We build CNC lathes for small-batch turning shops, which lose too much time resetting chucks between jobs. We need a three-jaw power chuck with a through-hole, whose jaws can be moved or swapped quickly by hand.

1. It fits an ISO 702-1 A2-8 short-taper spindle nose with M16 threads on a 171.4 mm circle. Our draw tube has an M78 x 1.5 outside thread.
2. The cylinder behind the spindle pulls to clamp, with 63 kN at most and 36 mm of stroke.
3. Total grip is at least 120 kN at standstill, and at least 40 kN is left at 4,000 rpm.
4. Each jaw opens at least 7 mm, measured on the radius.
5. One set of jaws holds work from 50 to 215 mm outside diameter. Bar up to 60 mm passes through the chuck.
6. The body is at most 290 mm across. The jaws swing within 360 mm at every setting. Nothing stands more than 240 mm in front of the spindle face.
7. Mass without the jaws is at most 65 kg, and it must hang safely from a hoist.
8. An operator moves or swaps each jaw in under a minute, without loosening a screw and with at most 10 Nm of hand torque.
9. It follows EN 1550. No hand tool may stay behind in a chuck whose jaws are locked for work. The lathe has an interlocked door and watches cylinder stroke and pressure.
10. It works in flood coolant and steel chips, and is greased without dismantling.
11. It is balanced to G6.3 at 4,000 rpm.
12. We expect 500 a year. This is a premium product: grip and long life come before price.
13. Our own shop machines, hardens and grinds steel. There is no money for forging dies or casting patterns.

---

**What 63 kN has to become**

The cylinder gives 63 kN and I need 120 kN of grip, with 7 mm or more at each jaw. I take 32 mm of the 36 mm stroke and aim for a little over 8 mm of jaw travel. Without friction the grip would be 63 x 32 / 8.29 = 243 kN, so half of it may be lost in the slides.

Speed takes more. A jaw with its top and screws weighs about 1.5 kg, with its centre near 76 mm radius. At 4,000 rpm it pulls outward with 1.5 x 0.076 x 419² = 20 kN. Three jaws cost 60 kN of grip.

**A drive that can let go of one jaw**

The plain answer is a piston with sloping hooks that draw the jaws in directly. A slope of atan(8.29/32) = 14.5 degrees gives the same force ratio with fewer pieces. But each jaw then hangs on the piston, and resetting it means undoing two screws. That fails the changeover.

So I put a toothed wedge bar between piston and jaw. A rib on the piston, slanted 31.5 degrees, drives the bar along a pocket by 32 x tan 31.5 = 19.6 mm. The pocket is skewed so that straight teeth on the bar move the jaw 19.6 x sin 25 = 8.29 mm. If the bar leaves the teeth, the jaw is free.

A 45 degree wedge would load the rib less, but the bar would travel 32 mm. With the same 134 mm bar, the pocket's rear rebate would reach 124 mm radius, which is the edge of the body's spigot, and no wall would be left. At 31.5 degrees it reaches 120 mm. This is what sets the 260 mm diameter.

The teeth are module 1.75, so one jaw step is 5.5 mm. That is less than the jaw's travel, so the gripping ranges overlap.

**Getting the bar out of mesh**

Extra piston stroke could slide the bar's teeth out from under the jaw. The jaw is 31 mm wide, so this needs at least 31 / 0.613 = 51 mm more stroke. The cylinder hasn't got it, and all three jaws would come loose together.

Instead the bar drops rearward. A turning bolt at the rim has two crank pins at 14 mm radius, and a 50 degree turn draws the bar back 3.46 mm. The teeth overlap by 2.8 mm, so they part by 0.66 mm, less the pin's play.

The pin can't also carry the clamping load. Each bar is pressed rearward with 21 kN by its rib and 45 x tan 20 = 16 kN by its teeth. On a 7.5 mm pin these 37 kN make about 840 MPa in shear. So three feet on the bar stand on three lands of a pressure rail, and the flange backs the rail. Short lands need only a short move: the bolt's other pin draws the rail 11.3 mm, the lands leave the feet, and then the bar drops. In the open position the feet overlap the lands by 3.5 mm, about 327 mm² in all, or 113 MPa on average. With the piston well back, the lands stay under the feet and block the release.

**A key that can't stay behind**

A sprung pusher stands 3 mm deep in the turning bolt and pins it. The key's nose lifts a small catch in the bolt, which moves the pusher out to the bolt's rim. A plain hexagon key stops on the catch's stem and releases nothing. Once the bolt has turned, the wall of its bore stands behind the catch, which traps the key by its collar. The key comes out only in the locked position, where its spring, pressed 30 mm to about 36 N, throws it out.

**Body, piston and hole**

Jaw guides from the front and pockets from behind nearly cut the body into three. I keep a closed hoop under the guides, 33 to 43 mm behind the face. It is 17 mm wide at the pockets. The piston's 81 mm snout slides inside it and carries the O-ring. The piston stops on the hoop in front and on the floor of the flange's well behind.

The draw tube screws into a threaded ring with a 90 mm collar, and the collar pulls on a stop ring screwed into the piston. The piston's skirt bears 63,000 N on 1,142 mm² at its thread relief, or 55 MPa. The roots of its ribs work hardest, at an estimated 720 MPa, and are case-hardened. Whether they last under repeated clamping isn't shown yet. A protective bushing with a 70 mm hole keeps coolant and chips off the piston.

**Steel and machining**

With no dies or patterns, everything but the wound springs is cut from bar, tube and billet. Body, flange, rings and bushing are 42CrMo4. Body, bushing and threaded ring are nitrided, which distorts little. Piston, bars, rails, turning bolts and jaws are 16MnCr5, case-hardened and ground on their working faces. The pockets have 11 mm corners for the cutter, and the bar's teeth and groove run right through. The small pins are turned from O1 tool steel and hardened.

Screws, cylindrical pins, plugs, O-ring and grease nipples are bought. Ducts lead from each nipple to the jaw guide and to the bar.

**Putting it together**

The bushing goes into the body from the front, and the base jaws slide in from the rim. The piston gets its O-ring, lock pin, rings and wedge bars on the bench and goes in from behind. The turning bolts with their catches enter from the rim. Rails, cylindrical pins, pushers and springs follow from behind, and the flange shuts them all in. Nipples and top jaws come last. Three M16 x 160 screws hold the chuck to the spindle.

**Check against the brief**

- Spindle and draw tube: met, with an A2-8 taper, M16 on 171.4 mm and an M78 x 1.5 thread.
- Cylinder stroke: met, 32 of 36 mm.
- Grip of 120 kN: to be tested. I estimate 132 kN at a friction of 0.05, which needs fresh solid-lubricant chuck paste. With ordinary grease at 0.08 it is about 95 kN, a miss, so only paste may be used.
- 40 kN at 4,000 rpm: to be tested. In the worst case, with top jaws reversed and set fully out, each jaw pulls 1.54 x 0.112 x 419² = 30 kN, and all three 91 kN. On paste 132 - 91 = 41 kN is left. On grease it is missed: 95 - 91 = 4 kN could let the work fly. Until a grip gauge reads 40 + 91 = 131 kN, the lathe must be held to a speed at which the gauge's reading leaves 40 kN. At 95 kN that is 3,100 rpm, where 95 - 91 x 0.775² = 40 kN is left. If fresh paste doesn't bring 131 kN either, the top jaws must become lighter.
- Jaw opening: met, 8.29 mm.
- Work from 50 to 215 mm: both ends are met, 26 to 239 mm with the top jaws reversed for the large sizes, but the stroke limit under EN 1550 still leaves gaps between the settings. Their reversed steps are convex and touch the work only along the middle.
- 60 mm bar: met. The hole is 70 mm, and the noses of the stepped top jaws reach 1.5 mm further in than the base jaws. With noses 8.5 mm shorter the base jaws would lead by 7 mm and meet the bar first. The noses are slim, because reversed they stand far out and cost grip at speed.
- Body diameter: met, 260 mm.
- Jaw swing: met, 336 mm with reversed jaws at the outermost marked setting.
- Length: met, 155 + 11 + 51 = 217 mm.
- Mass: met. The outline less hole and taper is about 58 kg before any pocket is cut. An M16 thread in the rim takes a DIN 580 eyebolt, good for 700 kg.
- Jaw change: no screw is loosened, except to reverse a top jaw. That takes two screws and misses the brief. It stays open: the buyer must say whether reversing may take longer, or whether a second set of base jaws should carry reversed top jaws. Time and torque are to be tested; I expect under 5 Nm.
- EN 1550: to be tested. A locked bolt throws the key out. The highest speed, the 63 kN pull and the grip are engraved on the rim after the grip test, which fixes the speed. An unlocked bolt holds the key, and there the lathe's stroke and pressure watch must refuse the start. The dropped bar stops the piston only after about 13 mm, which can pass for a grip, so the lathe must accept only longer strokes. These leave 4.9 mm of jaw travel, less than the 5.5 mm step, so gaps of about 1 mm in diameter open between the settings. To close them, a stop that blocks the piston within 9 mm when a bar is dropped must be added before release. It isn't in the model yet.
- Coolant and grease: nipples are met. The jaw guides have no seals and rely on close fits and grease, so chip entry is to be tested.
- Balance: to be tested. G6.3 allows about 800 g mm, and I estimate under 200 as drawn.
- Shop limits: met, as no die or pattern is needed. 500 a year: not shown, the machine hours per chuck have to be worked out. Cost: not costed.
- Long life: not shown. Fatigue of the rib roots and wear of teeth and slides must be calculated before release.

Three weak spots remain. I estimate up to 500 MPa at the hoop's front lip, and square guide corners would bring as much or more where they cross the pockets. So these corners have a 2 mm radius, and the jaws' edges with them. How much stress that leaves isn't worked out, and a crack could burst the body. Before release a fatigue calculation and a clamping endurance test must clear it, and the corners are checked for cracks after the first spin test. A jaw on too few teeth could fly off, and the tick on the face only warns against that. So the innermost gap in the jaw's rack is left uncut, which keeps the bar from rising once the jaw stands a step beyond its tick. At the last marked setting the bar's innermost tooth would catch there by half a millimetre and cost 11 mm of the 239 mm, so this tooth is milled away. The bolt still locks when a jaw hangs out clear of the bar, so each jaw must be checked against its tick before the spindle starts. That isn't enough for release: a stop that keeps the bar down when no jaw covers it must be added, and isn't in the model yet. And the top jaws' 28 mm tenon rules out jaws made for a 20 mm slot.

design.py (build123d, millimetres) builds the pieces and their assembly, and ends with product, the parts list, where each made piece names the folder of its shop programs. Its other words: bodies: what moves as one, the first standing still; joins: how the copies of a body hold; joints: a tree, each at 0 in the pose drawn; stops: copies that meet at the end of a range; loops: pins that close a linkage; followers: pushed along until they touch; springs: their two ends; order: each copy with the way it comes from, and how far; show: about six seconds of the product at work; stands: false if it is held, hung or bolted down; mounted: what a wall, door or bench holds; along: threaded on before the wire is fixed; beside: lies by the product; hosted: borne by the machine named in part_of; pushed: stays until it is moved on; part_of: the larger machine; yearly: how many are made in a year; spec: the ratings, loads, sizes and flows of such a product.

FILE: design.py
from math import cos, pi, radians, sin, tan

from build123d import *


# The chuck's axis is z, its face z = 0, and the first jaw lies along +x.
PLAY = 0.04
THIRDS = (0, 120, 240)

# Body
DIA, BODY_H, SEAM, SPIGOT_D, EDGE = 260, 115, 108, 248, 1
BAND_AT, BAND_W, BAND_DEEP = 87, 5, 2  # groove ahead of the run-out test band
JAW_W, GUIDE_DEEP, RIB_TOP, RIB_FOOT, RIB_GAP, NICK_W, NICK_DEEP = 31, 33, 7, 21, 18.5, 3, 1
GUIDE_ROOT = 2  # radius of the guides' lower corners and of the base jaws' edges
MOUNT_R, MOUNT_ANGLE, MOUNT_HOLE, MOUNT_SINK, MOUNT_SEAT = 171.4 / 2, 33, 17.5, 28, 17  # ISO 702-1 size 8
TIE_R, TIE_ANGLE, TIE_HOLE, TIE_SINK, TIE_SEAT = 58.5, 41, 13, 21, 13
BACKSTOP_R, BACKSTOP_DEEP, MIDWAY = 57, 18, 60
EYE_ANGLE, EYE_AT, EYE_DEEP = 38, 75, 30  # tapped M16 for a DIN 580 eyebolt
POISE_R, POISE_D, POISE_DEEP = 110, 10, 80  # two holes from behind that balance the eyebolt's
LIMIT_R, LIMIT_OFF, LIMIT_L = 56, 22, 9  # all teeth mesh while the open base jaw's inner end lies inside this tick
TICK_W, TICK_FROM, TICK_TO, TICK_DEEP = 2, 20, 26, 0.8

# Wedge drive
SKEW = 25  # from a jaw to its turning bolt; the wedge bar runs square to the bolt
STROKE, WEDGE = 32, 31.5
BAR_R, BAR_W, BAR_H, CORNER = 75, 34, 69, 11
BAR_ENDS, POCKET_ENDS = (-59, 75), (-80, 80)  # the bar's long tail poises it against centrifugal force
LUG_W, LUG_L, LUG_ROOT, SLOT_ROOT, RIB_W, RIB_H = 44, 30, 6.5, 8, 18, 12
RIB_ROOT, RIB_EDGE = 2, 1.5  # the rib's round roots, and the chamfers of its groove
RIB_AT, RIB_END = 15, 32  # from the piston's front: the rib crosses the lug's middle, and ends clear of the rail
MODULE, ADDENDUM, FLANK, BACKLASH, MESH_AT = 1.75, 1.4, 20, 0.08, 31  # stub teeth
PITCH = pi * MODULE
JAW_GAPS = [k * PITCH for k in range(-9, 8)]  # the solid inner end keeps the bar down under a jaw set too far out
BAR_GAPS = [(k + 0.5) * PITCH for k in range(-6, 5)]
POCKET_TOP = MESH_AT - ADDENDUM - 0.15
LUG_R = BAR_R - BAR_W / 2 - 0.5
BAR_TRAVEL = STROKE * tan(radians(WEDGE))
JAW_TRAVEL = BAR_TRAVEL * sin(radians(SKEW))

# Pressure rail: its lands lie under the bar's feet over the whole stroke, and only the turning bolt draws them away
FEET, FOOT_W, FOOT_H, LAND_W, OVERLAP, LEAD_IN, LEAD_ANGLE = (-38, 6.5, 60), 15, 4, 20, 3.5, 2, 15
LANDS = [y + OVERLAP + LEAD_IN for y in FEET]
RAIL_ENDS, RAIL_W, LEDGE_W, LEDGE_H = (-56, 70), BAR_W - 0.4, 2.5, 5
RAIL_H = BODY_H - MESH_AT - BAR_H - PLAY / 2
REBATE = LEDGE_H + 2 * PLAY
FORK_H, FORK_SLOT, FORK_DEEP, FORK_MOUTH = 51, 7.7, 7.5, 1.5
BAY_ENDS, BAY_AT, BAY_DEEP, BAY_CORNER = (-25, 34), 28, 7.5, 5.5  # room in the bar for the rail's fork

# Grease runs from each nipple to its jaw's guide, and along a groove in the bar to pocket wall, wedge, lug and teeth
NIPPLE_ANGLE, NIPPLE_AT, NIPPLE_SINK = -46, 40, 11.5  # takes a 7 mm socket to ISO 2725
NIPPLE_SEAT, NIPPLE_TAP, DUCT_D, DUCT_DEEP = 9, 8, 5, 36
FEED_D, FEED_R, FEED_AT = 3, 103, 9.7
GROOVE_W, GROOVE_DEEP = 2.5, 2
WEDGE_FEED, WEDGE_OUTLET, LUG_FEED = (-40, -24), (-14, -4, -24), (34, -15)
GROOVE = [WEDGE_FEED, (-40, MESH_AT - NIPPLE_AT), (-14, MESH_AT - NIPPLE_AT), (-10, -5), (26, -5), (42, -25), (59.5, -2)]
DAM_W, DAM_PITCH, CHAMBER_L, CHAMBER_D = 18, 70, 52, 50  # two dams on the base jaw's neck shut its grease chambers

# Piston, rings and bushing
PISTON_D, PISTON_L, PISTON_AT, SKIRT_ROOT = 100, 58, 35, 2  # sized to pass inside the flange screws
SNOUT_D, SNOUT_L = 81, 8  # carries the O-ring inside the hoop that ties the body together under the guides
HOOP_BORE, HOOP_FROM, HOOP_TO, LUG_END = SNOUT_D + 1, PISTON_AT - 0.2, PISTON_AT + SNOUT_L, SNOUT_L + LUG_L
BORE, MOUTH_D, MOUTH_L, FLARE_AT, SLEEVE_D, SLEEVE_L = 70, 71, 27, 62, 75, 71.5
COLLAR_D, COLLAR_H, BEVEL_D, BEVEL_H = 93, 7, 86.5, 0.8
CAP_R, CAP_SINK, CAP_SEAT, CAP_TAP = 41.5, 10, 5, 13
SEAL_CORD, SEAL_AT, SEAL_W, SEAL_D = 1.5, 2.5, 2, 77.4
DRAW_THREAD, STOP_THREAD, FINE, RELIEF = 78, 92, 1.5, 2.5  # M78 x 1.5 for the draw tube and M92 x 1.5
RING_AT, RING_D, RING_L, RING_WEB, LIP_D, LIP_H, WRENCH_W = 37, 84, 30, 10, 90, 5, 10
STOP_L, STOP_BORE, STOP_ROOT = PISTON_L - RING_AT - LIP_H, RING_D + 0.3, STOP_THREAD - 2 * EDGE
STOP_NECK, STOP_HEAD, STOP_HEAD_H, STOP_SLOTS, STOP_SLOT, STOP_SLOT_DEEP = 6, 94.4, 5, 4, 6, 3
SET_D, SET_L, SET_AT = 4, 4, PISTON_L - STOP_NECK / 2  # sunk set screws on the stop ring's plain neck
LOCK_R, LOCK_ANGLE, LOCK_D, LOCK_L, LOCK_HOLE, DIMPLES, DIMPLE_D = 42, 45, 4, 8, 20, 12, 3

# Flange
FLANGE_H, FLANGE_RIM, FLANGE_BORE, BOSS_D, BOSS_H = 40, 26, 95, 235, 7
WELL_D, WELL_DEEP = PISTON_D + 1, PISTON_AT + PISTON_L + STROKE - BODY_H  # its floor stops the piston
SCORE_AT, SCORE_W, SCORE_DEEP, RECESS_D = 15, 4, 1.5, SPIGOT_D + PLAY / 2
TAPER_D, TAPER_ANGLE, TAPER_L = 139.719, 7.125, 18  # short taper ISO 702-1, A2-8
BUTTON_ANGLE, BUTTON_D, BUTTON_DEEP, JACK_ANGLE = MOUNT_ANGLE + 210, 24.2, 10, 11
BALANCE_AT, BALANCE_D = 6, 9
BALANCE_ANGLES, BALANCE_DEEP = (2, 82, 93), 23

# Jaw release
BOLT_D, BOLT_AT, BOLT_R, BOLT_L, SOCKET_D, MARK_TO, THROW = 36, 57, 92.5, 34.5, 18, 15, 50  # it turns from tick to tick
SOCKET_DEEP, HEX, HEX_DEEP, PILOT_DEEP = 7, 12, 15, 31
CRANK, CRANK_D, CRANK_L, PAST_CENTRE = 14, 7.5, 7, 8  # the rear pin draws the rail while the front one passes centre
CRANK_OFF, CRANK_UP = CRANK * sin(radians(PAST_CENTRE)), CRANK * cos(radians(PAST_CENTRE))
DROP, RAIL_TRAVEL = CRANK_UP - CRANK * cos(radians(THROW - PAST_CENTRE)), CRANK_OFF + CRANK * sin(radians(THROW - PAST_CENTRE))
TRACK_W, TRACK_L = CRANK_D + 0.3, BAR_TRAVEL + 2  # a locked bar clears the front pin both ways
DOWEL_D, DOWEL_L, DOWEL_AT, DOWEL_OFF, SECTOR_W = 8, 75, 9.5, 16, 8.2
CATCH_AT, CATCH_D, CATCH_H, CATCH_EDGE, CATCH_SEAT, STEM_D, STEM_L = 18, 6, 4.5, 0.4, 10.5, 4, 8.5
PUSHER_D, PUSHER_L, PUSHER_TIP, DETENT_D = CATCH_D, 16, 4.5, 5.5  # the pusher pins the bolt until the key lifts it
PIN_D, PIN_L, PIN_TIP, PIN_HEAD, PIN_HEAD_H, PIN_GUIDE, PIN_HOLE, PIN_OFF = 6, 17.5, 1.5, 8, 4, 14, 8.5, 9
PLUG_D, PLUG_L, PLUG_AT = 10, 10, BAR_H - FOOT_H - 0.5
LOOSE = 0.2  # play of pins in drilled holes
SECTOR_FLOOR = DOWEL_OFF - (DOWEL_D + PLAY) / 2

# Safety key, from its shoulder: the neck lifts catch and pusher to the bolt's rim, and the collar is trapped behind the catch
KEY_D, KEY_L, KEY_HEX, KEY_NECK, KEY_COLLAR, HANDLE_AT, HANDLE_L = 18, 110, 7, 9, 11.8, 96, 100
KEY_NOSE = [(KEY_NECK, -KEY_HEX), (KEY_NECK, -11), (KEY_COLLAR, -13.5), (KEY_COLLAR, -16), (3.8, -23)]
HANDLE_HOLE = DOWEL_D - 0.03
KEY_STEM, KEY_STEM_L, KEY_SEAT, KEY_SEAT_L = 14.2, 22, 14.7, 3  # the spring, drawn at its largest bore, grips the seat
# The spring bears on the floor of the socket's mouth and throws the key out of a locked bolt, as EN 1550 asks
KEY_SPRING_L = 52
KEY_SPRING = dict(wire=1.4, outer=17.4, active_coils=8, free_length=KEY_SPRING_L, fitted_length=KEY_SPRING_L)

# Jaws, from the middle of the cross tenon on the top jaw's seat
JAW_AT, SEAT = 83.5, 11
BASE_ENDS, SHOULDER, NECK_W = (-55.5, 42), -43.5, 16
TENON_W, TENON_H, TONGUE_W, TONGUE_H, TONGUE_GAP = 28, 8, 12, 3, 64
CROSS_DEEP, CROSS_ROOT, TENON_EDGE = 8.5, 3, 2.5  # the cross slot's round roots
SCREW_PITCH, SCREW_HOLE, SCREW_SINK, SCREW_SEAT, SCREW_TAP = 50, 13.5, 23.5, 14, 19
NOSE, NOSE_W, NOSE_ANGLE, NOSE_CLEAR = -57, 9, 65, 7  # the noses lead the base jaws, so that these clear the bar
STEPS = [(129, 26), (95, 38.5), (75, 51)]  # grip radius, tread height
TREAD_RELIEF, TREAD_DROP, JAW_EDGE = 5.5, 0.8, 0.6
VEE, VEE_PITCH, FLUTE_PITCH = 1, 4.6, 4.4
NOSE_VEES = [7.5 + k * VEE_PITCH for k in range(8)]
STEP_VEES = [[foot + 4.3 + k * VEE_PITCH for k in range(n)] for foot, n in ((0, 4), (STEPS[0][1], 2), (STEPS[1][1], 2))]

UP = (Align.CENTER, Align.CENTER, Align.MIN)
DOWN = (Align.CENTER, Align.CENTER, Align.MAX)
TEETH_ON_BAR = Pos(-BAR_R, 0) * Rot(Z=SKEW) * Pos(JAW_AT, 0)
PIN_ON_BAR = Pos((TEETH_ON_BAR * Pos(PITCH, PIN_OFF)).position)
RIB_ON_BAR = MESH_AT - PISTON_AT - RIB_AT
TRACK_ON_BAR = (BAR_TRAVEL / 2 - CRANK_OFF, MESH_AT - BOLT_AT + CRANK_UP - 0.05)


def turned(*profile):
    """A solid of revolution about z from (diameter, z) corners."""
    with BuildPart() as part:
        with BuildSketch(Plane.XZ):
            Polygon(*[(d / 2, z) for d, z in profile], align=None)
        revolve(axis=Axis.Z)
    return part.part


def radial(angle, depth, r=DIA / 2):
    """A place on a cylinder: its z points outward and its x to the chuck's face."""
    return Rot(Z=angle) * Plane((r, 0, -depth), x_dir=(0, 0, 1), z_dir=(1, 0, 0)).location


GUIDE_DUCT = Vector(FEED_R, -RIB_GAP / 2, -FEED_AT), radial(NIPPLE_ANGLE, NIPPLE_AT, FEED_R).position
WEDGE_DUCT = Vector(BAR_W / 2, *WEDGE_FEED), Vector(WEDGE_OUTLET)


def duct(mouth, end):
    """A slanted grease hole."""
    with BuildPart(Plane(end, z_dir=mouth - end)) as hole:
        Cylinder(FEED_D / 2, (mouth - end).length + FEED_D, align=UP)
    return hole.part


def tooth_gaps(places):
    """The gaps of a rack along x, teeth up, pitch line at z = 0."""
    root = PITCH / 2 + BACKLASH - 2.5 * MODULE * tan(radians(FLANK))
    mouth = root + 5 * MODULE * tan(radians(FLANK))
    with BuildPart() as gaps:
        with BuildSketch(Plane.XZ), Locations(*[(x, 0) for x in places]):
            Trapezoid(mouth, 2.5 * MODULE, 90 - FLANK, rotation=180)
        extrude(amount=DIA / 2, both=True)
    return gaps.part


def bar_outline(ends, play):
    with BuildSketch() as outline, Locations((0, sum(ends) / 2)):
        RectangleRounded(BAR_W - play, ends[1] - ends[0] - play, CORNER - play / 2)
    return outline.sketch


def lug_outline(d, width, root):
    with BuildSketch() as outline:
        Circle(d / 2)
        with PolarLocations(0, 3):
            Rectangle(LUG_R + RIB_H, width, align=(Align.MIN, Align.CENTER))
        fillet(outline.vertices().sort_by_distance((0, 0, 0))[:6], root)
    return outline.sketch


def make_body():
    feed = duct(*GUIDE_DUCT)
    with BuildPart() as body:
        add(turned((COLLAR_D, 0), (DIA - 2 * EDGE, 0), (DIA, -EDGE), (DIA, -BAND_AT), (DIA - 2 * BAND_DEEP, -BAND_AT),
                   (DIA - 2 * BAND_DEEP, -BAND_AT - BAND_W), (DIA, -BAND_AT - BAND_W), (DIA, EDGE - SEAM),
                   (DIA - 2 * EDGE, -SEAM), (SPIGOT_D, -SEAM), (SPIGOT_D, EDGE - BODY_H), (SPIGOT_D - 2 * EDGE, -BODY_H),
                   (PISTON_D, -BODY_H), (PISTON_D, -HOOP_TO), (HOOP_BORE, -HOOP_TO), (HOOP_BORE, -HOOP_FROM),
                   (SLEEVE_D, -HOOP_FROM), (SLEEVE_D, -COLLAR_H), (COLLAR_D, -COLLAR_H)))
        # jaw guides
        with BuildSketch(*[Plane.YZ.rotated((0, 0, a)) for a in THIRDS]):
            RectangleRounded(JAW_W, 2 * GUIDE_DEEP, GUIDE_ROOT)
            with Locations((0, -(RIB_TOP + RIB_FOOT) / 2)):
                Rectangle(JAW_W + 2 * NICK_DEEP, RIB_FOOT - RIB_TOP + 2 * NICK_W)
                Rectangle(DIA, RIB_FOOT - RIB_TOP, mode=Mode.SUBTRACT)
                Rectangle(RIB_GAP, RIB_FOOT - RIB_TOP)
        extrude(amount=DIA, mode=Mode.SUBTRACT)
        # wedge bar pockets with rebate and lead-in, lug slots and the holes from behind
        with BuildSketch(Plane.XY.offset(-POCKET_TOP)), PolarLocations(BAR_R, 3, -SKEW):
            add(bar_outline(POCKET_ENDS, 0))
        extrude(amount=-BODY_H, mode=Mode.SUBTRACT)
        for wider, depth, slope in ((LEDGE_W, -REBATE, 0), (EDGE, EDGE, 45)):
            with BuildSketch(Plane.XY.offset(REBATE - BODY_H)), PolarLocations(BAR_R, 3, -SKEW):
                add(bar_outline(POCKET_ENDS, -2 * wider))
            extrude(amount=depth, taper=slope, mode=Mode.SUBTRACT)
        with BuildSketch(Plane.XY.offset(-HOOP_TO)):
            add(lug_outline(PISTON_D, LUG_W, SLOT_ROOT), rotation=-SKEW)
        extrude(amount=-BODY_H, mode=Mode.SUBTRACT)
        with PolarLocations(0, 3, -SKEW):
            with Locations((BOLT_R + DOWEL_AT, -DOWEL_OFF, -BODY_H)):
                Cylinder((DOWEL_D + LOOSE) / 2, DOWEL_L + LOOSE, align=UP, mode=Mode.SUBTRACT)
            with Locations((BOLT_R + CATCH_AT, 0, -BODY_H)):
                Cylinder(PUSHER_D / 2, BODY_H - BOLT_AT, align=UP, mode=Mode.SUBTRACT)
        with Locations((0, 0, -BODY_H)), PolarLocations(POISE_R, 2, EYE_ANGLE - 120, 240):
            Cylinder(POISE_D / 2, POISE_DEEP, align=UP, mode=Mode.SUBTRACT)
        # holes and limit ticks in the face
        with BuildSketch(), PolarLocations(LIMIT_R, 3), Locations((0, LIMIT_OFF)):
            SlotCenterToCenter(LIMIT_L, TICK_W / 2, rotation=90)
        extrude(amount=-TICK_DEEP / 2, taper=45, mode=Mode.SUBTRACT)
        with PolarLocations(MOUNT_R, 3, MOUNT_ANGLE):
            CounterBoreHole(MOUNT_HOLE / 2, MOUNT_SINK / 2, MOUNT_SEAT)
        with PolarLocations(TIE_R, 3, TIE_ANGLE):
            CounterBoreHole(TIE_HOLE / 2, TIE_SINK / 2, TIE_SEAT)
        with PolarLocations(BACKSTOP_R, 3, MIDWAY):
            CounterSinkHole(12 / 2, 14 / 2, BACKSTOP_DEEP, 90)
        with PolarLocations(CAP_R, 3, MIDWAY):
            Hole(5 / 2, COLLAR_H + CAP_TAP)
        # holes and ticks in the rim
        with Locations(*[radial(a - SKEW, BOLT_AT) for a in THIRDS]):
            Hole(BOLT_D / 2, DIA / 2 - BAR_R)
        with BuildSketch(*[radial(a - SKEW, BOLT_AT) for a in THIRDS]):
            with PolarLocations((TICK_FROM + TICK_TO) / 2, 2, -THROW / 2, 2 * THROW):
                SlotCenterToCenter(TICK_TO - TICK_FROM, TICK_W)
        extrude(amount=-TICK_DEEP, mode=Mode.SUBTRACT)
        with Locations(*[radial(a + NIPPLE_ANGLE, NIPPLE_AT) for a in THIRDS]):
            CounterBoreHole(6 / 2, NIPPLE_SINK / 2, NIPPLE_SEAT, NIPPLE_SEAT + NIPPLE_TAP)
            Hole(DUCT_D / 2, DUCT_DEEP)
        with PolarLocations(0, 3):
            add(feed, mode=Mode.SUBTRACT)
        with Locations(radial(120 + EYE_ANGLE, EYE_AT)):
            Hole(16 / 2, EYE_DEEP)
    return body.part


def make_flange():
    lip = BODY_H - SEAM - 0.3
    taper_end = TAPER_D - 2 * TAPER_L * tan(radians(TAPER_ANGLE))
    with BuildPart() as flange:
        add(turned((WELL_D, -WELL_DEEP), (WELL_D, 0), (RECESS_D, 0), (RECESS_D, lip - EDGE), (SPIGOT_D + 2 * EDGE, lip),
                   (DIA - 2 * EDGE, lip), (DIA, lip - EDGE), (DIA, -SCORE_AT), (DIA - 2 * SCORE_DEEP, -SCORE_AT),
                   (DIA - 2 * SCORE_DEEP, -SCORE_AT - SCORE_W), (DIA, -SCORE_AT - SCORE_W), (DIA, -FLANGE_RIM),
                   (BOSS_D, BOSS_H - FLANGE_H), (BOSS_D, -FLANGE_H), (TAPER_D, -FLANGE_H),
                   (taper_end, TAPER_L - FLANGE_H), (FLANGE_BORE, TAPER_L - FLANGE_H), (FLANGE_BORE, -WELL_DEEP)))
        with PolarLocations(MOUNT_R, 3, MOUNT_ANGLE):
            Hole(MOUNT_HOLE / 2)
        with PolarLocations(TIE_R, 3, TIE_ANGLE):
            Hole(12 / 2)
        with PolarLocations(TIE_R, 3, JACK_ANGLE):  # M10 jacking threads
            Hole(10 / 2)
        with Locations((0, 0, -FLANGE_H)), PolarLocations(MOUNT_R, 1, BUTTON_ANGLE):  # for the drive button
            Hole(BUTTON_D / 2, BUTTON_DEEP)
        with Locations(*[radial(a, BALANCE_AT) for a in BALANCE_ANGLES]):
            Hole(BALANCE_D / 2, BALANCE_DEEP)
    return flange.part


def make_bushing():
    sleeve = SLEEVE_D - PLAY
    with BuildPart() as bushing:
        add(turned((MOUTH_D, 0), (BEVEL_D, 0), (COLLAR_D - 0.3, -BEVEL_H), (COLLAR_D - 0.3, -COLLAR_H), (sleeve, -COLLAR_H),
                   (sleeve, EDGE - SLEEVE_L), (sleeve - 1, -SLEEVE_L), (BORE + 2, -SLEEVE_L), (BORE, -FLARE_AT),
                   (BORE, -MOUTH_L), (MOUTH_D, -MOUTH_L)))
        with PolarLocations(COLLAR_D / 2, 3):
            Box(COLLAR_D / 2, JAW_W + 0.4, GUIDE_DEEP, align=DOWN, mode=Mode.SUBTRACT)
        with BuildSketch(), PolarLocations(CAP_R + CAP_SINK / 2, 3, MIDWAY):
            SlotCenterToCenter(CAP_SINK, CAP_SINK)
        extrude(amount=-CAP_SEAT, mode=Mode.SUBTRACT)
        with PolarLocations(CAP_R, 3, MIDWAY):
            Hole(5.5 / 2)
    return bushing.part


def make_piston():
    with BuildPart() as piston:
        Cylinder(SNOUT_D / 2, SNOUT_L, align=DOWN)
        extrude(Pos(Z=-SNOUT_L) * lug_outline(PISTON_D - 0.6, LUG_W - PLAY, LUG_ROOT), amount=-LUG_L)
        with Locations((0, 0, -LUG_END)):
            Cylinder((PISTON_D - PLAY) / 2, PISTON_L - LUG_END, align=DOWN)
        # each lug is cut back beside and behind its slanted rib
        with BuildSketch(*[radial(a, RIB_AT, LUG_R + RIB_H) * Rot(Z=WEDGE) * Rot(Y=90) for a in THIRDS]):
            with GridLocations(0, RIB_W - PLAY + LUG_L, 1, 2):
                RectangleRounded(2 * RIB_H, LUG_L, RIB_ROOT)
        extrude(amount=LUG_L, both=True, mode=Mode.SUBTRACT)
        with Locations(*[radial(a, RIB_END, LUG_R) for a in THIRDS]):
            Box(LUG_L, LUG_W, RIB_H, align=(Align.MAX, Align.CENTER, Align.MIN), mode=Mode.SUBTRACT)
        add(turned((0, 0), (SLEEVE_D, 0), (SLEEVE_D, -RING_AT), (STOP_THREAD + 0.4, -RING_AT),
                   (STOP_THREAD + 0.4, STOP_L - PISTON_L), (STOP_THREAD, STOP_L - PISTON_L),
                   (STOP_THREAD, -PISTON_L), (0, -PISTON_L)), mode=Mode.SUBTRACT)
        seat = piston.edges().filter_by(GeomType.CIRCLE).filter_by_position(Axis.Z, -RING_AT - 0.01, 0.01 - RING_AT)
        fillet(seat.sort_by(SortBy.RADIUS)[-1], SKIRT_ROOT)
        with Locations((0, 0, -SEAL_AT)):
            Cylinder(SEAL_D / 2, SEAL_W, mode=Mode.SUBTRACT)
        with Locations((0, 0, -RING_AT)), PolarLocations(LOCK_R, 1, LOCK_ANGLE):
            Cylinder(LOCK_D / 2, LOCK_HOLE, align=UP, mode=Mode.SUBTRACT)
        with Locations(*[radial(a, SET_AT, PISTON_D / 2) for a in THIRDS]):
            Hole(SET_D / 2, 2 * SET_L)
    return piston.part


def make_threaded_ring():
    with BuildPart() as ring:
        add(turned((BORE, 0), (LIP_D - 1, 0), (LIP_D, -0.5), (LIP_D, 0.1 - LIP_H), (RING_D, 0.1 - LIP_H), (RING_D, -RING_L),
                   (DRAW_THREAD, -RING_L), (DRAW_THREAD, -RING_WEB - RELIEF), (DRAW_THREAD + 0.4, -RING_WEB - RELIEF),
                   (DRAW_THREAD + 0.4, -RING_WEB), (BORE, -RING_WEB)))
        with BuildSketch(), PolarLocations(BORE / 2 - 2, 3, MIDWAY):
            RectangleRounded(WRENCH_W, WRENCH_W, 2.2)
        extrude(amount=-RING_WEB, mode=Mode.SUBTRACT)
        with PolarLocations(LOCK_R, DIMPLES):  # dimples for the lock pin
            Cone(0, DIMPLE_D / 2, DIMPLE_D / 2, align=DOWN, mode=Mode.SUBTRACT)
    return ring.part


def make_stop_ring():
    rear, neck = -STOP_L - STOP_HEAD_H, STOP_NECK - STOP_L
    with BuildPart() as ring:
        add(turned((STOP_BORE, 0), (STOP_ROOT, 0), (STOP_THREAD, -EDGE), (STOP_THREAD, neck), (STOP_ROOT, neck),
                   (STOP_ROOT, -STOP_L), (STOP_HEAD, -STOP_L), (STOP_HEAD, rear), (STOP_BORE, rear)))
        with Locations((0, 0, rear)), PolarLocations(RING_D / 2, STOP_SLOTS):  # wrench slots
            Box(STOP_THREAD / 4, STOP_SLOT, STOP_SLOT_DEEP, align=UP, mode=Mode.SUBTRACT)
    return ring.part


def make_wedge_bar():
    outer_side, feed = Plane.YZ.offset(BAR_W / 2), duct(*WEDGE_DUCT)
    with BuildPart() as bar:
        with BuildSketch(Plane.XY.offset(ADDENDUM)):
            add(bar_outline(BAR_ENDS, PLAY))
        extrude(amount=FOOT_H - BAR_H - ADDENDUM)
        with Locations(*[(0, y + FOOT_W / 2, -BAR_H) for y in FEET]):
            Box(BAR_W, FOOT_W, FOOT_H, align=UP)
        extrude(bar_outline(BAR_ENDS, PLAY), amount=BAR_H, both=True, mode=Mode.INTERSECT)
        add(TEETH_ON_BAR * tooth_gaps(BAR_GAPS), mode=Mode.SUBTRACT)
        with Locations(TEETH_ON_BAR * Pos(-5 * PITCH, 0)):  # this tooth would catch the jaw's solid end at the last setting
            Box(PITCH, DIA, 2.5 * MODULE, mode=Mode.SUBTRACT)
        with BuildSketch(Pos(-BAR_W / 2, 0, RIB_ON_BAR) * Rot(X=WEDGE)):
            Rectangle(2 * RIB_H, RIB_W)
            RegularPolygon(RIB_W / 2 + RIB_EDGE, 4)
        extrude(amount=2 * BAR_H, both=True, mode=Mode.SUBTRACT)
        # track of the bolt's front pin, and room for the rail's fork
        with BuildSketch(outer_side), Locations(TRACK_ON_BAR):
            SlotCenterToCenter(TRACK_L, TRACK_W)
        with BuildSketch(outer_side), Locations((BAY_ENDS[0], -BAY_AT)):
            RectangleRounded(BAY_ENDS[1] - BAY_ENDS[0], BAR_H, BAY_CORNER, align=(Align.MIN, Align.MAX))
        extrude(amount=-BAY_DEEP, mode=Mode.SUBTRACT)
        # grease groove and holes
        with BuildSketch(outer_side):
            for start, end in zip(GROOVE, GROOVE[1:]):
                SlotCenterPoint((Vector(start) + Vector(end)) / 2, end, GROOVE_W)
        extrude(amount=-GROOVE_DEEP, mode=Mode.SUBTRACT)
        add(feed, mode=Mode.SUBTRACT)
        with Locations(outer_side.location * Pos(*LUG_FEED)):
            Hole(FEED_D / 2)
        with Locations(PIN_ON_BAR * Pos(Z=FOOT_H - BAR_H) * Rot(X=180)):
            CounterBoreHole(PIN_D / 2, PIN_HOLE / 2, BAR_H - FOOT_H - PIN_GUIDE)
            Hole(PLUG_D / 2, PLUG_L + 3)
    return bar.part


def make_pressure_rail():
    with BuildPart() as rail:
        with Locations((0, sum(RAIL_ENDS) / 2)):
            Box(RAIL_W, RAIL_ENDS[1] - RAIL_ENDS[0], RAIL_H - FOOT_H, align=UP)
            Box(RAIL_W + 2 * LEDGE_W, RAIL_ENDS[1] - RAIL_ENDS[0], LEDGE_H, align=UP)
        with BuildSketch(Plane.YZ), Locations(*[(y, RAIL_H) for y in LANDS]):
            Polygon((0, -LEAD_IN * tan(radians(LEAD_ANGLE))), (-LEAD_IN, 0), (-LAND_W, 0), (-LAND_W, -FOOT_H), (0, -FOOT_H), align=None)
        extrude(amount=RAIL_W / 2, both=True)
        # fork for the bolt's rear pin, on the middle land
        with BuildSketch(Plane.YZ.offset(RAIL_W / 2)) as fork:
            with Locations((LANDS[1], 0)):
                Rectangle(LAND_W, FORK_H, align=(Align.MAX, Align.MIN))
            with Locations((CRANK_OFF, FORK_H)):
                SlotCenterToCenter(2 * FORK_DEEP, FORK_SLOT, rotation=90, mode=Mode.SUBTRACT)
            chamfer(fork.vertices().sort_by_distance((CRANK_OFF, FORK_H, 0))[:2], FORK_MOUTH)
        extrude(amount=-CRANK_L)
    return rail.part


def make_turning_bolt():
    ridge = Vector(-SECTOR_FLOOR * tan(radians(THROW / 2)), SECTOR_FLOOR)
    with BuildPart() as bolt:
        Cylinder((BOLT_D - PLAY) / 2, BOLT_L, align=UP)
        chamfer(bolt.edges().filter_by(GeomType.CIRCLE).sort_by(Axis.Z)[-1], EDGE)
        with PolarLocations(CRANK, 2, PAST_CENTRE):  # crank pins for bar and rail
            Cylinder(CRANK_D / 2, CRANK_L, align=DOWN)
        chamfer(bolt.edges().group_by(Axis.Z)[0], EDGE)
        with Locations((0, 0, BOLT_L)):
            CounterBoreHole(HEX / 2, SOCKET_D / 2, SOCKET_DEEP, PILOT_DEEP)
        with BuildSketch(Plane.XY.offset(BOLT_L)):  # for the safety key
            RegularPolygon(HEX / 2 + 0.05, 6, major_radius=False, rotation=30)
        extrude(amount=-HEX_DEEP, mode=Mode.SUBTRACT)
        with BuildSketch(Plane.XY.offset(BOLT_L)), PolarLocations(MARK_TO / 2, 1, THROW / 2):
            SlotCenterToCenter(MARK_TO, TICK_W)
        extrude(amount=-TICK_DEEP, mode=Mode.SUBTRACT)
        # a slot with two flats that meet the dowel at the ends of the turn
        with BuildSketch(Plane.XY.offset(DOWEL_AT)) as sector:
            Polygon((BOLT_D, SECTOR_FLOOR), ridge, ridge + Vector(-BOLT_D, 0).rotate(Axis.Z, THROW),
                    (-BOLT_D, BOLT_D), (BOLT_D, BOLT_D), align=None)
            fillet(sector.vertices().sort_by_distance((0, 0, 0))[0], SECTOR_FLOOR)
        extrude(amount=SECTOR_W / 2, both=True, mode=Mode.SUBTRACT)
        with Locations(radial(180, -CATCH_AT, BOLT_D / 2)):  # for key catch and pusher
            CounterBoreHole(STEM_D / 2, CATCH_D / 2, BOLT_D / 2 - CATCH_SEAT, BOLT_D / 2)
        with Locations(radial(180 + THROW, -CATCH_AT, BOLT_D / 2)):  # unlocked detent
            Hole(DETENT_D / 2, 2 * EDGE)
    return bolt.part


def make_safety_key():
    with BuildPart() as key:
        add(turned((0, KEY_L), (KEY_D - 2 * EDGE, KEY_L), (KEY_D, KEY_L - EDGE), (KEY_D, KEY_STEM_L),
                   (KEY_SEAT, KEY_STEM_L), (KEY_SEAT, KEY_STEM_L - KEY_SEAT_L), (KEY_STEM, KEY_STEM_L - KEY_SEAT_L - EDGE),
                   (KEY_STEM, 0), (KEY_NECK, 0), *KEY_NOSE, (0, KEY_NOSE[-1][1])))
        with BuildSketch():
            RegularPolygon(HEX / 2, 6, major_radius=False, rotation=30)
        extrude(amount=-KEY_HEX)
        with Locations(radial(90, -HANDLE_AT, KEY_D / 2)):
            Hole(HANDLE_HOLE / 2)
    return key.part


def pointed(hole, length, tip):
    """A pin that slides in a hole, with a 90 degree point whose land lies at z = 0."""
    d = hole - LOOSE
    return turned((0, 0), (tip, 0), (d, (tip - d) / 2), (d, -length), (0, -length))


def make_pusher():
    return pointed(PUSHER_D, PUSHER_L, PUSHER_TIP)


def make_lock_pin():
    return pointed(LOCK_D, LOCK_L, PIN_TIP)


def make_key_catch():
    with BuildPart() as catch:
        add(pointed(STEM_D, STEM_L, PIN_TIP))
        with Locations((0, 0, -STEM_L)):
            Cylinder((CATCH_D - LOOSE) / 2, CATCH_H, align=DOWN)
        chamfer(catch.edges().sort_by(Axis.Z)[0], CATCH_EDGE)
    return catch.part


def make_jaw_pin():
    with BuildPart() as pin:
        add(pointed(PIN_D, PIN_L, PIN_TIP))
        with Locations((0, 0, -PIN_L)):
            Cylinder(PIN_HEAD / 2, PIN_HEAD_H, align=DOWN)
    return pin.part


def make_base_jaw():
    inner, outer = BASE_ENDS
    tips, neck = -SEAT - MESH_AT - ADDENDUM, -SEAT - (RIB_TOP + RIB_FOOT) / 2
    with BuildPart() as jaw:
        with BuildSketch(Plane.XZ):
            Polygon((inner, tips), (outer, tips), (outer, 0), (SHOULDER, 0), (SHOULDER, -SEAT), (inner + EDGE, -SEAT),
                    (inner, -SEAT - EDGE), align=None)
        extrude(amount=(JAW_W - PLAY) / 2, both=True)
        fillet(jaw.edges().group_by(Axis.Z)[0].filter_by(Axis.X), GUIDE_ROOT)
        with Locations(((SHOULDER + outer) / 2, 0)):
            Box(outer - SHOULDER, TONGUE_W - PLAY, TONGUE_H, align=UP)
        Box(TONGUE_GAP, JAW_W, TONGUE_H, align=UP, mode=Mode.SUBTRACT)
        with BuildSketch(Plane.XZ):
            RectangleRounded(TENON_W, 2 * CROSS_DEEP, CROSS_ROOT)
            with Locations((0, neck)):  # joins the two grease chambers
                Circle(FEED_D / 2)
        extrude(amount=JAW_W, both=True, mode=Mode.SUBTRACT)
        with BuildSketch(Plane.XY.offset(neck)):
            with GridLocations(0, JAW_W, 1, 2):
                Rectangle(DIA, JAW_W - DAM_W)
            with GridLocations(DAM_PITCH, NECK_W + CHAMBER_D, 3, 2):
                SlotCenterToCenter(CHAMBER_L, CHAMBER_D)
        extrude(amount=(RIB_FOOT - RIB_TOP + PLAY) / 2, both=True, mode=Mode.SUBTRACT)
        add(Pos(Z=-SEAT - MESH_AT) * Rot(X=180) * tooth_gaps(JAW_GAPS), mode=Mode.SUBTRACT)
        with GridLocations(SCREW_PITCH, 0, 2, 1):
            Hole(12 / 2, SCREW_TAP)
    return jaw.part


def jaw_outline():
    cheek = NOSE + (JAW_W - NOSE_W) / 2 * tan(radians(NOSE_ANGLE))
    with BuildSketch() as outline:
        Polygon((NOSE, NOSE_W / 2), (NOSE, -NOSE_W / 2), (cheek, -JAW_W / 2), (JAW_AT, -JAW_W / 2),
                (JAW_AT, JAW_W / 2), (cheek, JAW_W / 2), align=None)
        with Locations((-JAW_AT, 0)):
            Circle(STEPS[0][0], mode=Mode.INTERSECT)
    return outline.sketch


def make_top_jaw():
    vee = dict(radius=VEE, side_count=4)
    height = STEPS[-1][1]
    with BuildPart() as jaw:
        extrude(jaw_outline(), amount=height)
        # steps, each relieved at the foot of its grip
        for (_, tread), (r, _) in zip(STEPS, STEPS[1:]):
            for floor, reach in ((tread, DIA), (tread - TREAD_DROP, r + TREAD_RELIEF)):
                with BuildSketch(Pos(-JAW_AT, 0, floor)):
                    Rectangle(reach, JAW_W, align=(Align.MIN, Align.CENTER))
                    Circle(r, mode=Mode.SUBTRACT)
                extrude(amount=height, mode=Mode.SUBTRACT)
        for _, tread in STEPS:
            rim = jaw.edges().filter_by_position(Axis.Z, tread - 0.01, tread + 0.01).filter_by(Plane.XY)
            chamfer(rim if tread == height else rim.filter_by(Axis.Y, reverse=True), JAW_EDGE)
        # serrations round and along the grips
        with BuildSketch(Plane.XZ), Locations(*[(r - JAW_AT, z) for (r, _), row in zip(STEPS, STEP_VEES) for z in row]):
            RegularPolygon(**vee)
        revolve(axis=Axis((-JAW_AT, 0, 0), (0, 0, 1)), mode=Mode.SUBTRACT)
        with BuildSketch(Plane.XZ), Locations(*[(NOSE, z) for z in NOSE_VEES]):
            RegularPolygon(**vee)
        extrude(amount=JAW_W, both=True, mode=Mode.SUBTRACT)
        for (r, _), row in zip(STEPS, STEP_VEES):
            with BuildSketch(Pos(r - JAW_AT, 0, row[0])), GridLocations(0, FLUTE_PITCH, 1, 4):
                RegularPolygon(**vee)
            extrude(amount=height, mode=Mode.SUBTRACT)
        with BuildSketch(Pos(NOSE, 0)), GridLocations(0, FLUTE_PITCH, 1, 2):
            RegularPolygon(**vee)
        extrude(amount=height, mode=Mode.SUBTRACT)
        # seat
        with GridLocations(2 * SCREW_PITCH, 0, 2, 1):
            Box(SCREW_PITCH, TONGUE_W, TONGUE_H + 0.5, align=UP, mode=Mode.SUBTRACT)
        with Locations((NOSE, 0)):  # leaves no thin edges beside the groove
            Box(2 * NOSE_CLEAR, JAW_W, TONGUE_H + 0.5, align=UP, mode=Mode.SUBTRACT)
        Box(TENON_W - PLAY, JAW_W, TENON_H, align=DOWN)
        chamfer(jaw.edges().group_by(Axis.Z)[0].filter_by(Axis.Y), TENON_EDGE)
        with Locations((0, 0, height)), GridLocations(SCREW_PITCH, 0, 2, 1):
            CounterBoreHole(SCREW_HOLE / 2, SCREW_SINK / 2, height - SCREW_SEAT)
    return jaw.part


# Where the sprung pins' points rest, and the springs behind them
PUSHER_AT = BOLT_AT + CATCH_SEAT + CATCH_H
KEY_HOME, KEY_PASSING = (d / 2 + STEM_L - CATCH_SEAT for d in (KEY_NECK, KEY_COLLAR))  # lifts of the catch
LOCK_AT = RING_AT + (DIMPLE_D - PIN_TIP) / 2
PIN_AT = (PITCH / 2 + BACKLASH - PIN_TIP) / 2 + ADDENDUM * (tan(radians(FLANK)) - 1)
PIN_TRAVEL = PIN_L - PIN_AT - PIN_GUIDE  # with no jaw in, only the point stands in the guide
PUSHER_SPRING = dict(wire=0.7, outer=5.5, active_coils=16, free_length=35, fitted_length=BODY_H - PUSHER_AT - PUSHER_L)
LOCK_SPRING = dict(wire=0.5, outer=3.7, active_coils=12, free_length=19, fitted_length=LOCK_HOLE - LOCK_L + LOCK_AT - RING_AT)
PIN_SPRING = dict(wire=1, outer=8, active_coils=14, free_length=49, fitted_length=PLUG_AT - PLUG_L + PIN_AT - PIN_L - PIN_HEAD_H)


def coil(wire, outer, fitted_length, **_):
    with BuildPart() as spring:
        Cylinder(outer / 2, fitted_length, align=UP)
        Hole(outer / 2 - wire)
    return spring.part


def make_pusher_spring():
    return coil(**PUSHER_SPRING)


def make_lock_spring():
    return coil(**LOCK_SPRING)


def make_jaw_pin_spring():
    return coil(**PIN_SPRING)


def make_key_spring():
    return coil(**KEY_SPRING)


def make_screw(d, length):  # ISO 4762
    head, key = {5: (8.5, 4), 12: (18, 10), 16: (24, 14)}[d]
    with BuildPart() as screw:
        Cylinder(head / 2, d, align=UP)
        fillet(screw.edges().sort_by(Axis.Z)[-1], d / 10)
        Cylinder(d / 2, length, align=DOWN)
        with BuildSketch(Plane.XY.offset(d)):
            RegularPolygon(key / 2, 6, major_radius=False)
        extrude(amount=-0.55 * d, mode=Mode.SUBTRACT)
    return screw.part


def make_set_screw(d, length):  # ISO 4026
    with BuildPart() as screw:
        Cylinder(d / 2, length, align=DOWN)
        with BuildSketch():
            RegularPolygon(d / 4, 6, major_radius=False)
        extrude(amount=-0.4 * length, mode=Mode.SUBTRACT)
    return screw.part


def make_dowel(length):  # ISO 2338
    with BuildPart() as dowel:
        Cylinder(DOWEL_D / 2, length, align=UP)
        chamfer(dowel.edges().filter_by(GeomType.CIRCLE), 0.6)
    return dowel.part


def make_nipple():  # DIN 3405 A, M6
    with BuildPart() as nipple:
        with BuildSketch():
            RegularPolygon(7 / 2, 6, major_radius=False)
        extrude(amount=3)
        Cylinder(6 / 2, 6, align=DOWN)
        with Locations((0, 0, 3)):
            CounterSinkHole(1, 2.5, counter_sink_angle=90)
    return nipple.part


def make_o_ring():
    with BuildPart() as ring:
        Torus((SLEEVE_D + SEAL_CORD) / 2, SEAL_CORD / 2)
    return ring.part

CHUCK = Pos(Z=DIA / 2) * Rot(X=90) * Rot(Z=10)
SECTORS = [CHUCK * Rot(Z=a) for a in (120, 0, 240)]
POCKETS = [s * Rot(Z=-SKEW) for s in SECTORS]
JAWS = [s * Pos(JAW_AT, 0, SEAT) for s in SECTORS]
BARS = [p * Pos(BAR_R, 0, -MESH_AT) for p in POCKETS]
RAILS = [p * Pos(BAR_R, 0, -BODY_H) for p in POCKETS]
BOLTS = [p * radial(0, BOLT_AT, BOLT_R) for p in POCKETS]
PUSHER_SEATS = [p * Pos(BOLT_R + CATCH_AT, 0, -BODY_H) for p in POCKETS]
PIN_SEATS = [b * PIN_ON_BAR * Pos(Z=PLUG_L - PLUG_AT) for b in BARS]
PISTON = POCKETS[1] * Pos(Z=-PISTON_AT)
SET_SCREWS = [PISTON * radial(a, SET_AT, STOP_ROOT / 2 + SET_L) for a in THIRDS]
LOCK = PISTON * Rot(Z=LOCK_ANGLE) * Pos(LOCK_R, 0) * Rot(X=180)
LOCK_SEAT = LOCK * Pos(Z=RING_AT - LOCK_HOLE)
KEY = Pos(100, 240, KEY_D / 2) * Rot(Y=-90)

if __name__ == "__main__":
    bar, rail, bolt = make_wedge_bar(), make_pressure_rail(), make_turning_bolt()
    base_jaw, top_jaw = make_base_jaw(), make_top_jaw()
    assembly = Compound(children=[
        CHUCK * make_body(),  # Body-1
        CHUCK * Pos(Z=-BODY_H) * make_flange(),  # Flange-1
        CHUCK * make_bushing(),  # Bushing-1
        PISTON * make_piston(),  # Piston-1
        PISTON * Pos(Z=-SEAL_AT) * make_o_ring(),  # O-ring-1
        PISTON * Rot(Z=LOCK_ANGLE) * Pos(Z=-RING_AT - 0.05) * make_threaded_ring(),  # Threaded ring-1
        PISTON * Pos(Z=STOP_L - PISTON_L) * make_stop_ring(),  # Stop ring-1
        *[s * make_set_screw(SET_D, SET_L) for s in SET_SCREWS],  # Set screw
        LOCK * Pos(Z=LOCK_AT) * make_lock_pin(),  # Lock pin-1
        LOCK_SEAT * make_lock_spring(),  # Lock spring-1
        *[b * bar for b in BARS],  # Wedge bar
        *[r * rail for r in RAILS],  # Pressure rail
        *[b * PIN_ON_BAR * Pos(Z=PIN_AT) * make_jaw_pin() for b in BARS],  # Jaw pin
        *[s * make_jaw_pin_spring() for s in PIN_SEATS],  # Jaw pin spring
        *[s * Pos(Z=-PLUG_L) * Rot(X=180) * make_set_screw(PLUG_D, PLUG_L) for s in PIN_SEATS],  # Plug
        *[b * bolt for b in BOLTS],  # Turning bolt
        *[b * Pos(STEM_L - CATCH_SEAT, 0, CATCH_AT) * Rot(Y=90) * make_key_catch() for b in BOLTS],  # Key catch
        *[s * Pos(Z=BODY_H - PUSHER_AT) * make_pusher() for s in PUSHER_SEATS],  # Pusher
        *[s * make_pusher_spring() for s in PUSHER_SEATS],  # Pusher spring
        *[p * Pos(BOLT_R + DOWEL_AT, -DOWEL_OFF, -BODY_H) * make_dowel(DOWEL_L) for p in POCKETS],  # Dowel
        *[j * base_jaw for j in JAWS],  # Base jaw
        *[j * top_jaw for j in JAWS],  # Top jaw
        *[j * Pos(k * SCREW_PITCH / 2, 0, SCREW_SEAT) * make_screw(12, 30) for j in JAWS for k in (-1, 1)],  # Jaw screw
        *[s * Rot(Z=MOUNT_ANGLE) * Pos(MOUNT_R, 0, -MOUNT_SEAT) * make_screw(16, 160) for s in SECTORS],  # Mounting screw
        *[s * Rot(Z=TIE_ANGLE) * Pos(TIE_R, 0, -TIE_SEAT) * make_screw(12, 120) for s in SECTORS],  # Flange screw
        *[s * Rot(Z=MIDWAY) * Pos(CAP_R, 0, -CAP_SEAT) * make_screw(5, 12) for s in SECTORS],  # Bushing screw
        *[s * radial(NIPPLE_ANGLE, NIPPLE_AT, DIA / 2 - NIPPLE_SEAT) * make_nipple() for s in SECTORS],  # Grease nipple
        KEY * make_safety_key(),  # Safety key-1
        KEY * radial(90, -HANDLE_AT, -HANDLE_L / 2) * make_dowel(HANDLE_L),  # Key handle-1
        KEY * Pos(Z=KEY_STEM_L - KEY_SPRING_L) * make_key_spring(),  # Key spring-1
    ])


def point(place, x=0, y=0, z=0):
    return list((place * Pos(x, y, z)).position)


def way(place, x=0, y=0, z=0):
    return list((place * Pos(x, y, z)).position - place.position)


def three(name):
    return [f"{name}-{n}" for n in (1, 2, 3)]


def made(name, material, finish="ground steel", **more):
    return {name: {"folder": name.lower().replace(" ", "_"), "material": material, "finish": finish, **more}}


def thread(male, d, pitch, start, end):
    return [{"male": male, "d": d, "pitch": pitch, "from": [0, 0, start], "to": [0, 0, end]}]


def joint(name, kind, on, place, axis, span=None, **more):
    return {"name": name, "type": kind, "on": on, "moves": name, "at": point(place), "axis": axis,
            **({"range": span} if span else {}), **more}


def spring(copy, on, pin, seat, sizes):
    return {"copy": copy, "from": [on, point(seat)], "to": [pin, point(seat, z=sizes["fitted_length"])]}


def put(copies, side, travel):
    return {"put": [copies] if isinstance(copies, str) else copies, "from": side, "travel": travel}


TOUGH, CASE, TOOL = "alloy steel 42CrMo4", "case-hardening steel 16MnCr5", "tool steel O1"
GRIP, DRAW = 135000, 63000  # rated newtons at standstill, with solid-lubricant chuck paste on the slides (friction under 0.05)
BLACK = "blackened steel"
FRONT, REAR = way(CHUCK, z=1), way(CHUCK, z=-1)
SLANT = cos(radians(WEDGE))
UP_RIB = [way(b, 0, -sin(radians(WEDGE)), SLANT) for b in BARS]
EACH = list(enumerate((1, 2, 3)))
LOCKED = {f"release {n}": 0 for _, n in EACH}

product = {
    "name": "Three-jaw power chuck, 260 mm, with quick jaw change",
    "yearly": 500,
    "part_of": "CNC lathe",
    "stands": False,
    "mounted": ["Flange-1", *three("Mounting screw")],
    "beside": ["Safety key-1", "Key handle-1", "Key spring-1"],
    "pieces": {
        **made("Body", TOUGH),
        **made("Flange", TOUGH),
        **made("Bushing", TOUGH, BLACK, inside="ground steel"),
        **made("Piston", CASE, threads=thread(False, STOP_THREAD, FINE, STOP_L - PISTON_L, -PISTON_L)),
        **made("Threaded ring", TOUGH, "steel", threads=thread(False, DRAW_THREAD, FINE, -RING_WEB - RELIEF, -RING_L)),
        **made("Stop ring", TOUGH, BLACK, threads=thread(True, STOP_THREAD, FINE, 0, STOP_NECK - STOP_L)),
        **made("Wedge bar", CASE, BLACK),
        **made("Pressure rail", CASE),
        **made("Turning bolt", CASE),
        **made("Base jaw", CASE),
        **made("Top jaw", CASE, BLACK),
        **made("Safety key", TOUGH, BLACK),
        **made("Key catch", TOOL, "steel"),
        **made("Pusher", TOOL, "steel"),
        **made("Lock pin", TOOL, "steel"),
        **made("Jaw pin", TOOL, "steel"),
        **made("Pusher spring", "spring steel", "steel"),
        **made("Lock spring", "spring steel", "steel"),
        **made("Jaw pin spring", "spring steel", "steel"),
        **made("Key spring", "spring steel", "steel"),
        "Mounting screw": {"bought": "ISO4762 M16x160", "finish": BLACK, "hosted": True},
        "Flange screw": {"bought": "ISO4762 M12x120", "finish": BLACK},
        "Jaw screw": {"bought": "ISO4762 M12x30", "finish": BLACK},
        "Bushing screw": {"bought": "ISO4762 M5x12", "finish": BLACK},
        "Plug": {"bought": "ISO4026 M10x10 with locking patch"},
        "Set screw": {"bought": "ISO4026 M4x4 with locking patch"},
        "Dowel": {"bought": "ISO2338 8x75"},
        "Key handle": {"bought": "ISO2338 8x100"},
        "O-ring": {"bought": "ORING 75x1.5", "material": "rubber NBR"},
        "Grease nipple": {"bought": "grease nipple DIN 3405 A M6", "material": "steel", "finish": "zinc steel", "grams": 2,
                          "threads": thread(True, 6, 1, 0, -6)},
    },
    "bodies": {
        "body": ["Body-1"],
        "piston": ["Piston-1", "O-ring-1", "Stop ring-1", "Lock spring-1", *three("Set screw")],
        "ring": ["Threaded ring-1"],
        "lock pin": ["Lock pin-1"],
        **{f"{name} {n}": copies for _, n in EACH for name, copies in {
            "bar": [f"Wedge bar-{n}", f"Plug-{n}", f"Jaw pin spring-{n}"],
            "jaw pin": [f"Jaw pin-{n}"],
            "rail": [f"Pressure rail-{n}"],
            "release": [f"Turning bolt-{n}"],
            "catch": [f"Key catch-{n}"],
            "pusher": [f"Pusher-{n}"],
            "jaw": [f"Base jaw-{n}", f"Top jaw-{n}", f"Jaw screw-{2 * n - 1}", f"Jaw screw-{2 * n}"]}.items()},
    },
    "joins": [["Key handle-1", "Safety key-1", "press"], ["Key spring-1", "Safety key-1", "press"]],
    "joints": [
        joint("piston", "slide", "body", PISTON, FRONT, [-STROKE, 0], after=LOCKED),
        joint("ring", "hinge", "piston", PISTON * Pos(Z=-RING_AT), FRONT, holds_by=["Lock pin-1", "Threaded ring-1"]),
        joint("lock pin", "slide", "piston", LOCK * Pos(Z=LOCK_AT), REAR, [-1, 0.1]),
        *[j for i, n in EACH for j in (
            joint(f"bar {n}", "slide", "piston", BARS[i] * Pos(-BAR_W / 2, 0, RIB_ON_BAR), UP_RIB[i], [-DROP / SLANT, STROKE / SLANT]),
            joint(f"rail {n}", "slide", "body", RAILS[i], way(RAILS[i], y=1), [-RAIL_TRAVEL, 0]),
            joint(f"jaw {n}", "slide", "body", JAWS[i], way(JAWS[i], x=1), [-JAW_TRAVEL - PITCH, DIA / 2 - JAW_AT - BASE_ENDS[0]],
                  after={f"release {n}": THROW}, comes_out=True),
            joint(f"release {n}", "hinge", "body", BOLTS[i], way(BOLTS[i], z=-1), [0, THROW], after={"piston": 0, f"catch {n}": KEY_HOME},
                  holds_by=[f"Pusher-{n}", f"Turning bolt-{n}"]),
            joint(f"catch {n}", "slide", f"release {n}", BOLTS[i] * Pos(-CATCH_SEAT, 0, CATCH_AT), REAR, [0, KEY_PASSING]),
            joint(f"pusher {n}", "slide", "body", PUSHER_SEATS[i], FRONT, [-KEY_PASSING, 0]),
            joint(f"jaw pin {n}", "slide", f"bar {n}", BARS[i] * PIN_ON_BAR, FRONT, [-0.1, PIN_TRAVEL]))],
    ],
    "loops": [{"between": [f"{name} {n}", f"release {n}"], "type": "slot", "along": along, "axis": way(BOLTS[i], z=1),
               "at": point(BOLTS[i], side * CRANK_UP, side * CRANK_OFF, -CRANK_L / 2)}
              for i, n in EACH for name, side, along in (("bar", 1, way(BARS[i], y=1)), ("rail", -1, FRONT))],
    "followers": [
        # a locked jaw follows its bar through the power stroke; unlocked, a hand slides it through the rest of its range
        *[{"joint": f"jaw {n}", "between": [f"Base jaw-{n}", f"Wedge bar-{n}"], "pushed": True} for _, n in EACH],
        {"joint": "lock pin", "between": ["Lock pin-1", "Threaded ring-1"], "toward": 1},
        *[{"joint": f"pusher {n}", "between": [f"Pusher-{n}", f"Key catch-{n}", f"Turning bolt-{n}"], "toward": 1} for _, n in EACH],
        *[{"joint": f"jaw pin {n}", "between": [f"Jaw pin-{n}", f"Base jaw-{n}"], "toward": 1} for _, n in EACH],
    ],
    "stops": [
        {"joint": "piston", "at": 0, "between": ["Piston-1", "Body-1"]},
        {"joint": "piston", "at": -STROKE, "between": ["Piston-1", "Flange-1"]},
        *[{"joint": f"jaw pin {n}", "at": PIN_TRAVEL, "between": [f"Jaw pin-{n}", f"Wedge bar-{n}"]} for _, n in EACH],
        *[{"joint": f"catch {n}", "at": 0, "between": [f"Key catch-{n}", f"Turning bolt-{n}"]} for _, n in EACH],
        *[{"joint": f"release {n}", "at": a, "between": [f"Turning bolt-{n}", f"Dowel-{n}"]} for _, n in EACH for a in (0, THROW)],
    ],
    "springs": [
        spring("Lock spring-1", "piston", "lock pin", LOCK_SEAT, LOCK_SPRING),
        *[spring(f"Pusher spring-{n}", "body", f"pusher {n}", PUSHER_SEATS[i], PUSHER_SPRING) for i, n in EACH],
        *[spring(f"Jaw pin spring-{n}", f"bar {n}", f"jaw pin {n}", PIN_SEATS[i], PIN_SPRING) for i, n in EACH],
    ],
    "order": [
        {"put": ["Body-1"]},
        put("Bushing-1", FRONT, 90),
        put(three("Bushing screw"), FRONT, 30),
        *[put(f"Base jaw-{n}", way(JAWS[i], x=1), 110) for i, n in EACH],
        {"group": "drive", "steps": [
            {"put": ["Piston-1"]},
            put("O-ring-1", FRONT, 10),
            *[put(f"{name}-1", REAR, 50) for name in ("Lock spring", "Lock pin", "Threaded ring", "Stop ring")],
            *[put(f"Set screw-{n}", way(SET_SCREWS[i], z=1), 10) for i, n in EACH],
            *[put(f"Wedge bar-{n}", way(BARS[i], x=1), 20) for i, n in EACH],
            *[put(three(name), REAR, 80) for name in ("Jaw pin", "Jaw pin spring", "Plug")]]},
        put("@drive", REAR, 100),
        *[step for i, n in EACH for step in (
            {"group": f"bolt {n}", "steps": [{"put": [f"Turning bolt-{n}"]}, put(f"Key catch-{n}", REAR, 25)]},
            put(f"@bolt {n}", way(BOLTS[i], z=1), 50))],
        *[put(three(name), REAR, 80) for name in ("Pressure rail", "Dowel", "Pusher", "Pusher spring")],
        put("Flange-1", REAR, 30),
        put(three("Flange screw"), FRONT, 140),
        *[put(f"Grease nipple-{n}", way(SECTORS[i] * Rot(Z=NIPPLE_ANGLE), x=1), 25) for i, n in EACH],
        put(three("Top jaw"), FRONT, 20),
        put([f"Jaw screw-{n}" for n in range(1, 7)], FRONT, 70),
        put(three("Mounting screw"), FRONT, 180),
        {"group": "key", "steps": [{"put": ["Safety key-1"]}, put("Key handle-1", REAR, 70), put("Key spring-1", way(KEY, z=-1), 50)]},
        put("@key", REAR, 30),
    ],
    "show": [{"move": {**LOCKED, "piston": stroke, "catch 1": lift, "release 1": turn}, "seconds": seconds}
             for stroke, lift, turn, seconds in ((-STROKE, 0, 0, 1.4), (0, 0, 0, 1.4), (0, KEY_HOME, 0, 0.2), (0, KEY_HOME, THROW, 0.8),
                                                 (0, KEY_HOME, 0, 0.8), (0, 0, 0, 0.2), (-STROKE, 0, 0, 1.4))],
    "spec": {
        "size": [DIA, None, DIA],
        "mates": [["Flange-1", "A2-8 chuck"], ["Threaded ring-1", "M78x1.5"]],
        "work": [*[{"drive": "piston", "by": "fluid", "out": f"jaw {n}", "travel": 8.2, "newtons": GRIP / 3, "rated": DRAW} for _, n in EACH],
                 {"drive": "release 1", "by": "hand", "out": "bar 1", "travel": DROP / SLANT}],
        "loads": [{"joint": "piston", "newtons": DRAW},
                  *[{"on": f"Top jaw-{n}", "newtons": GRIP / 3, "way": way(JAWS[i], x=1), "at": point(JAWS[i], NOSE, 0, STEPS[-1][1] / 2)}
                    for i, n in EACH]],
    },
}
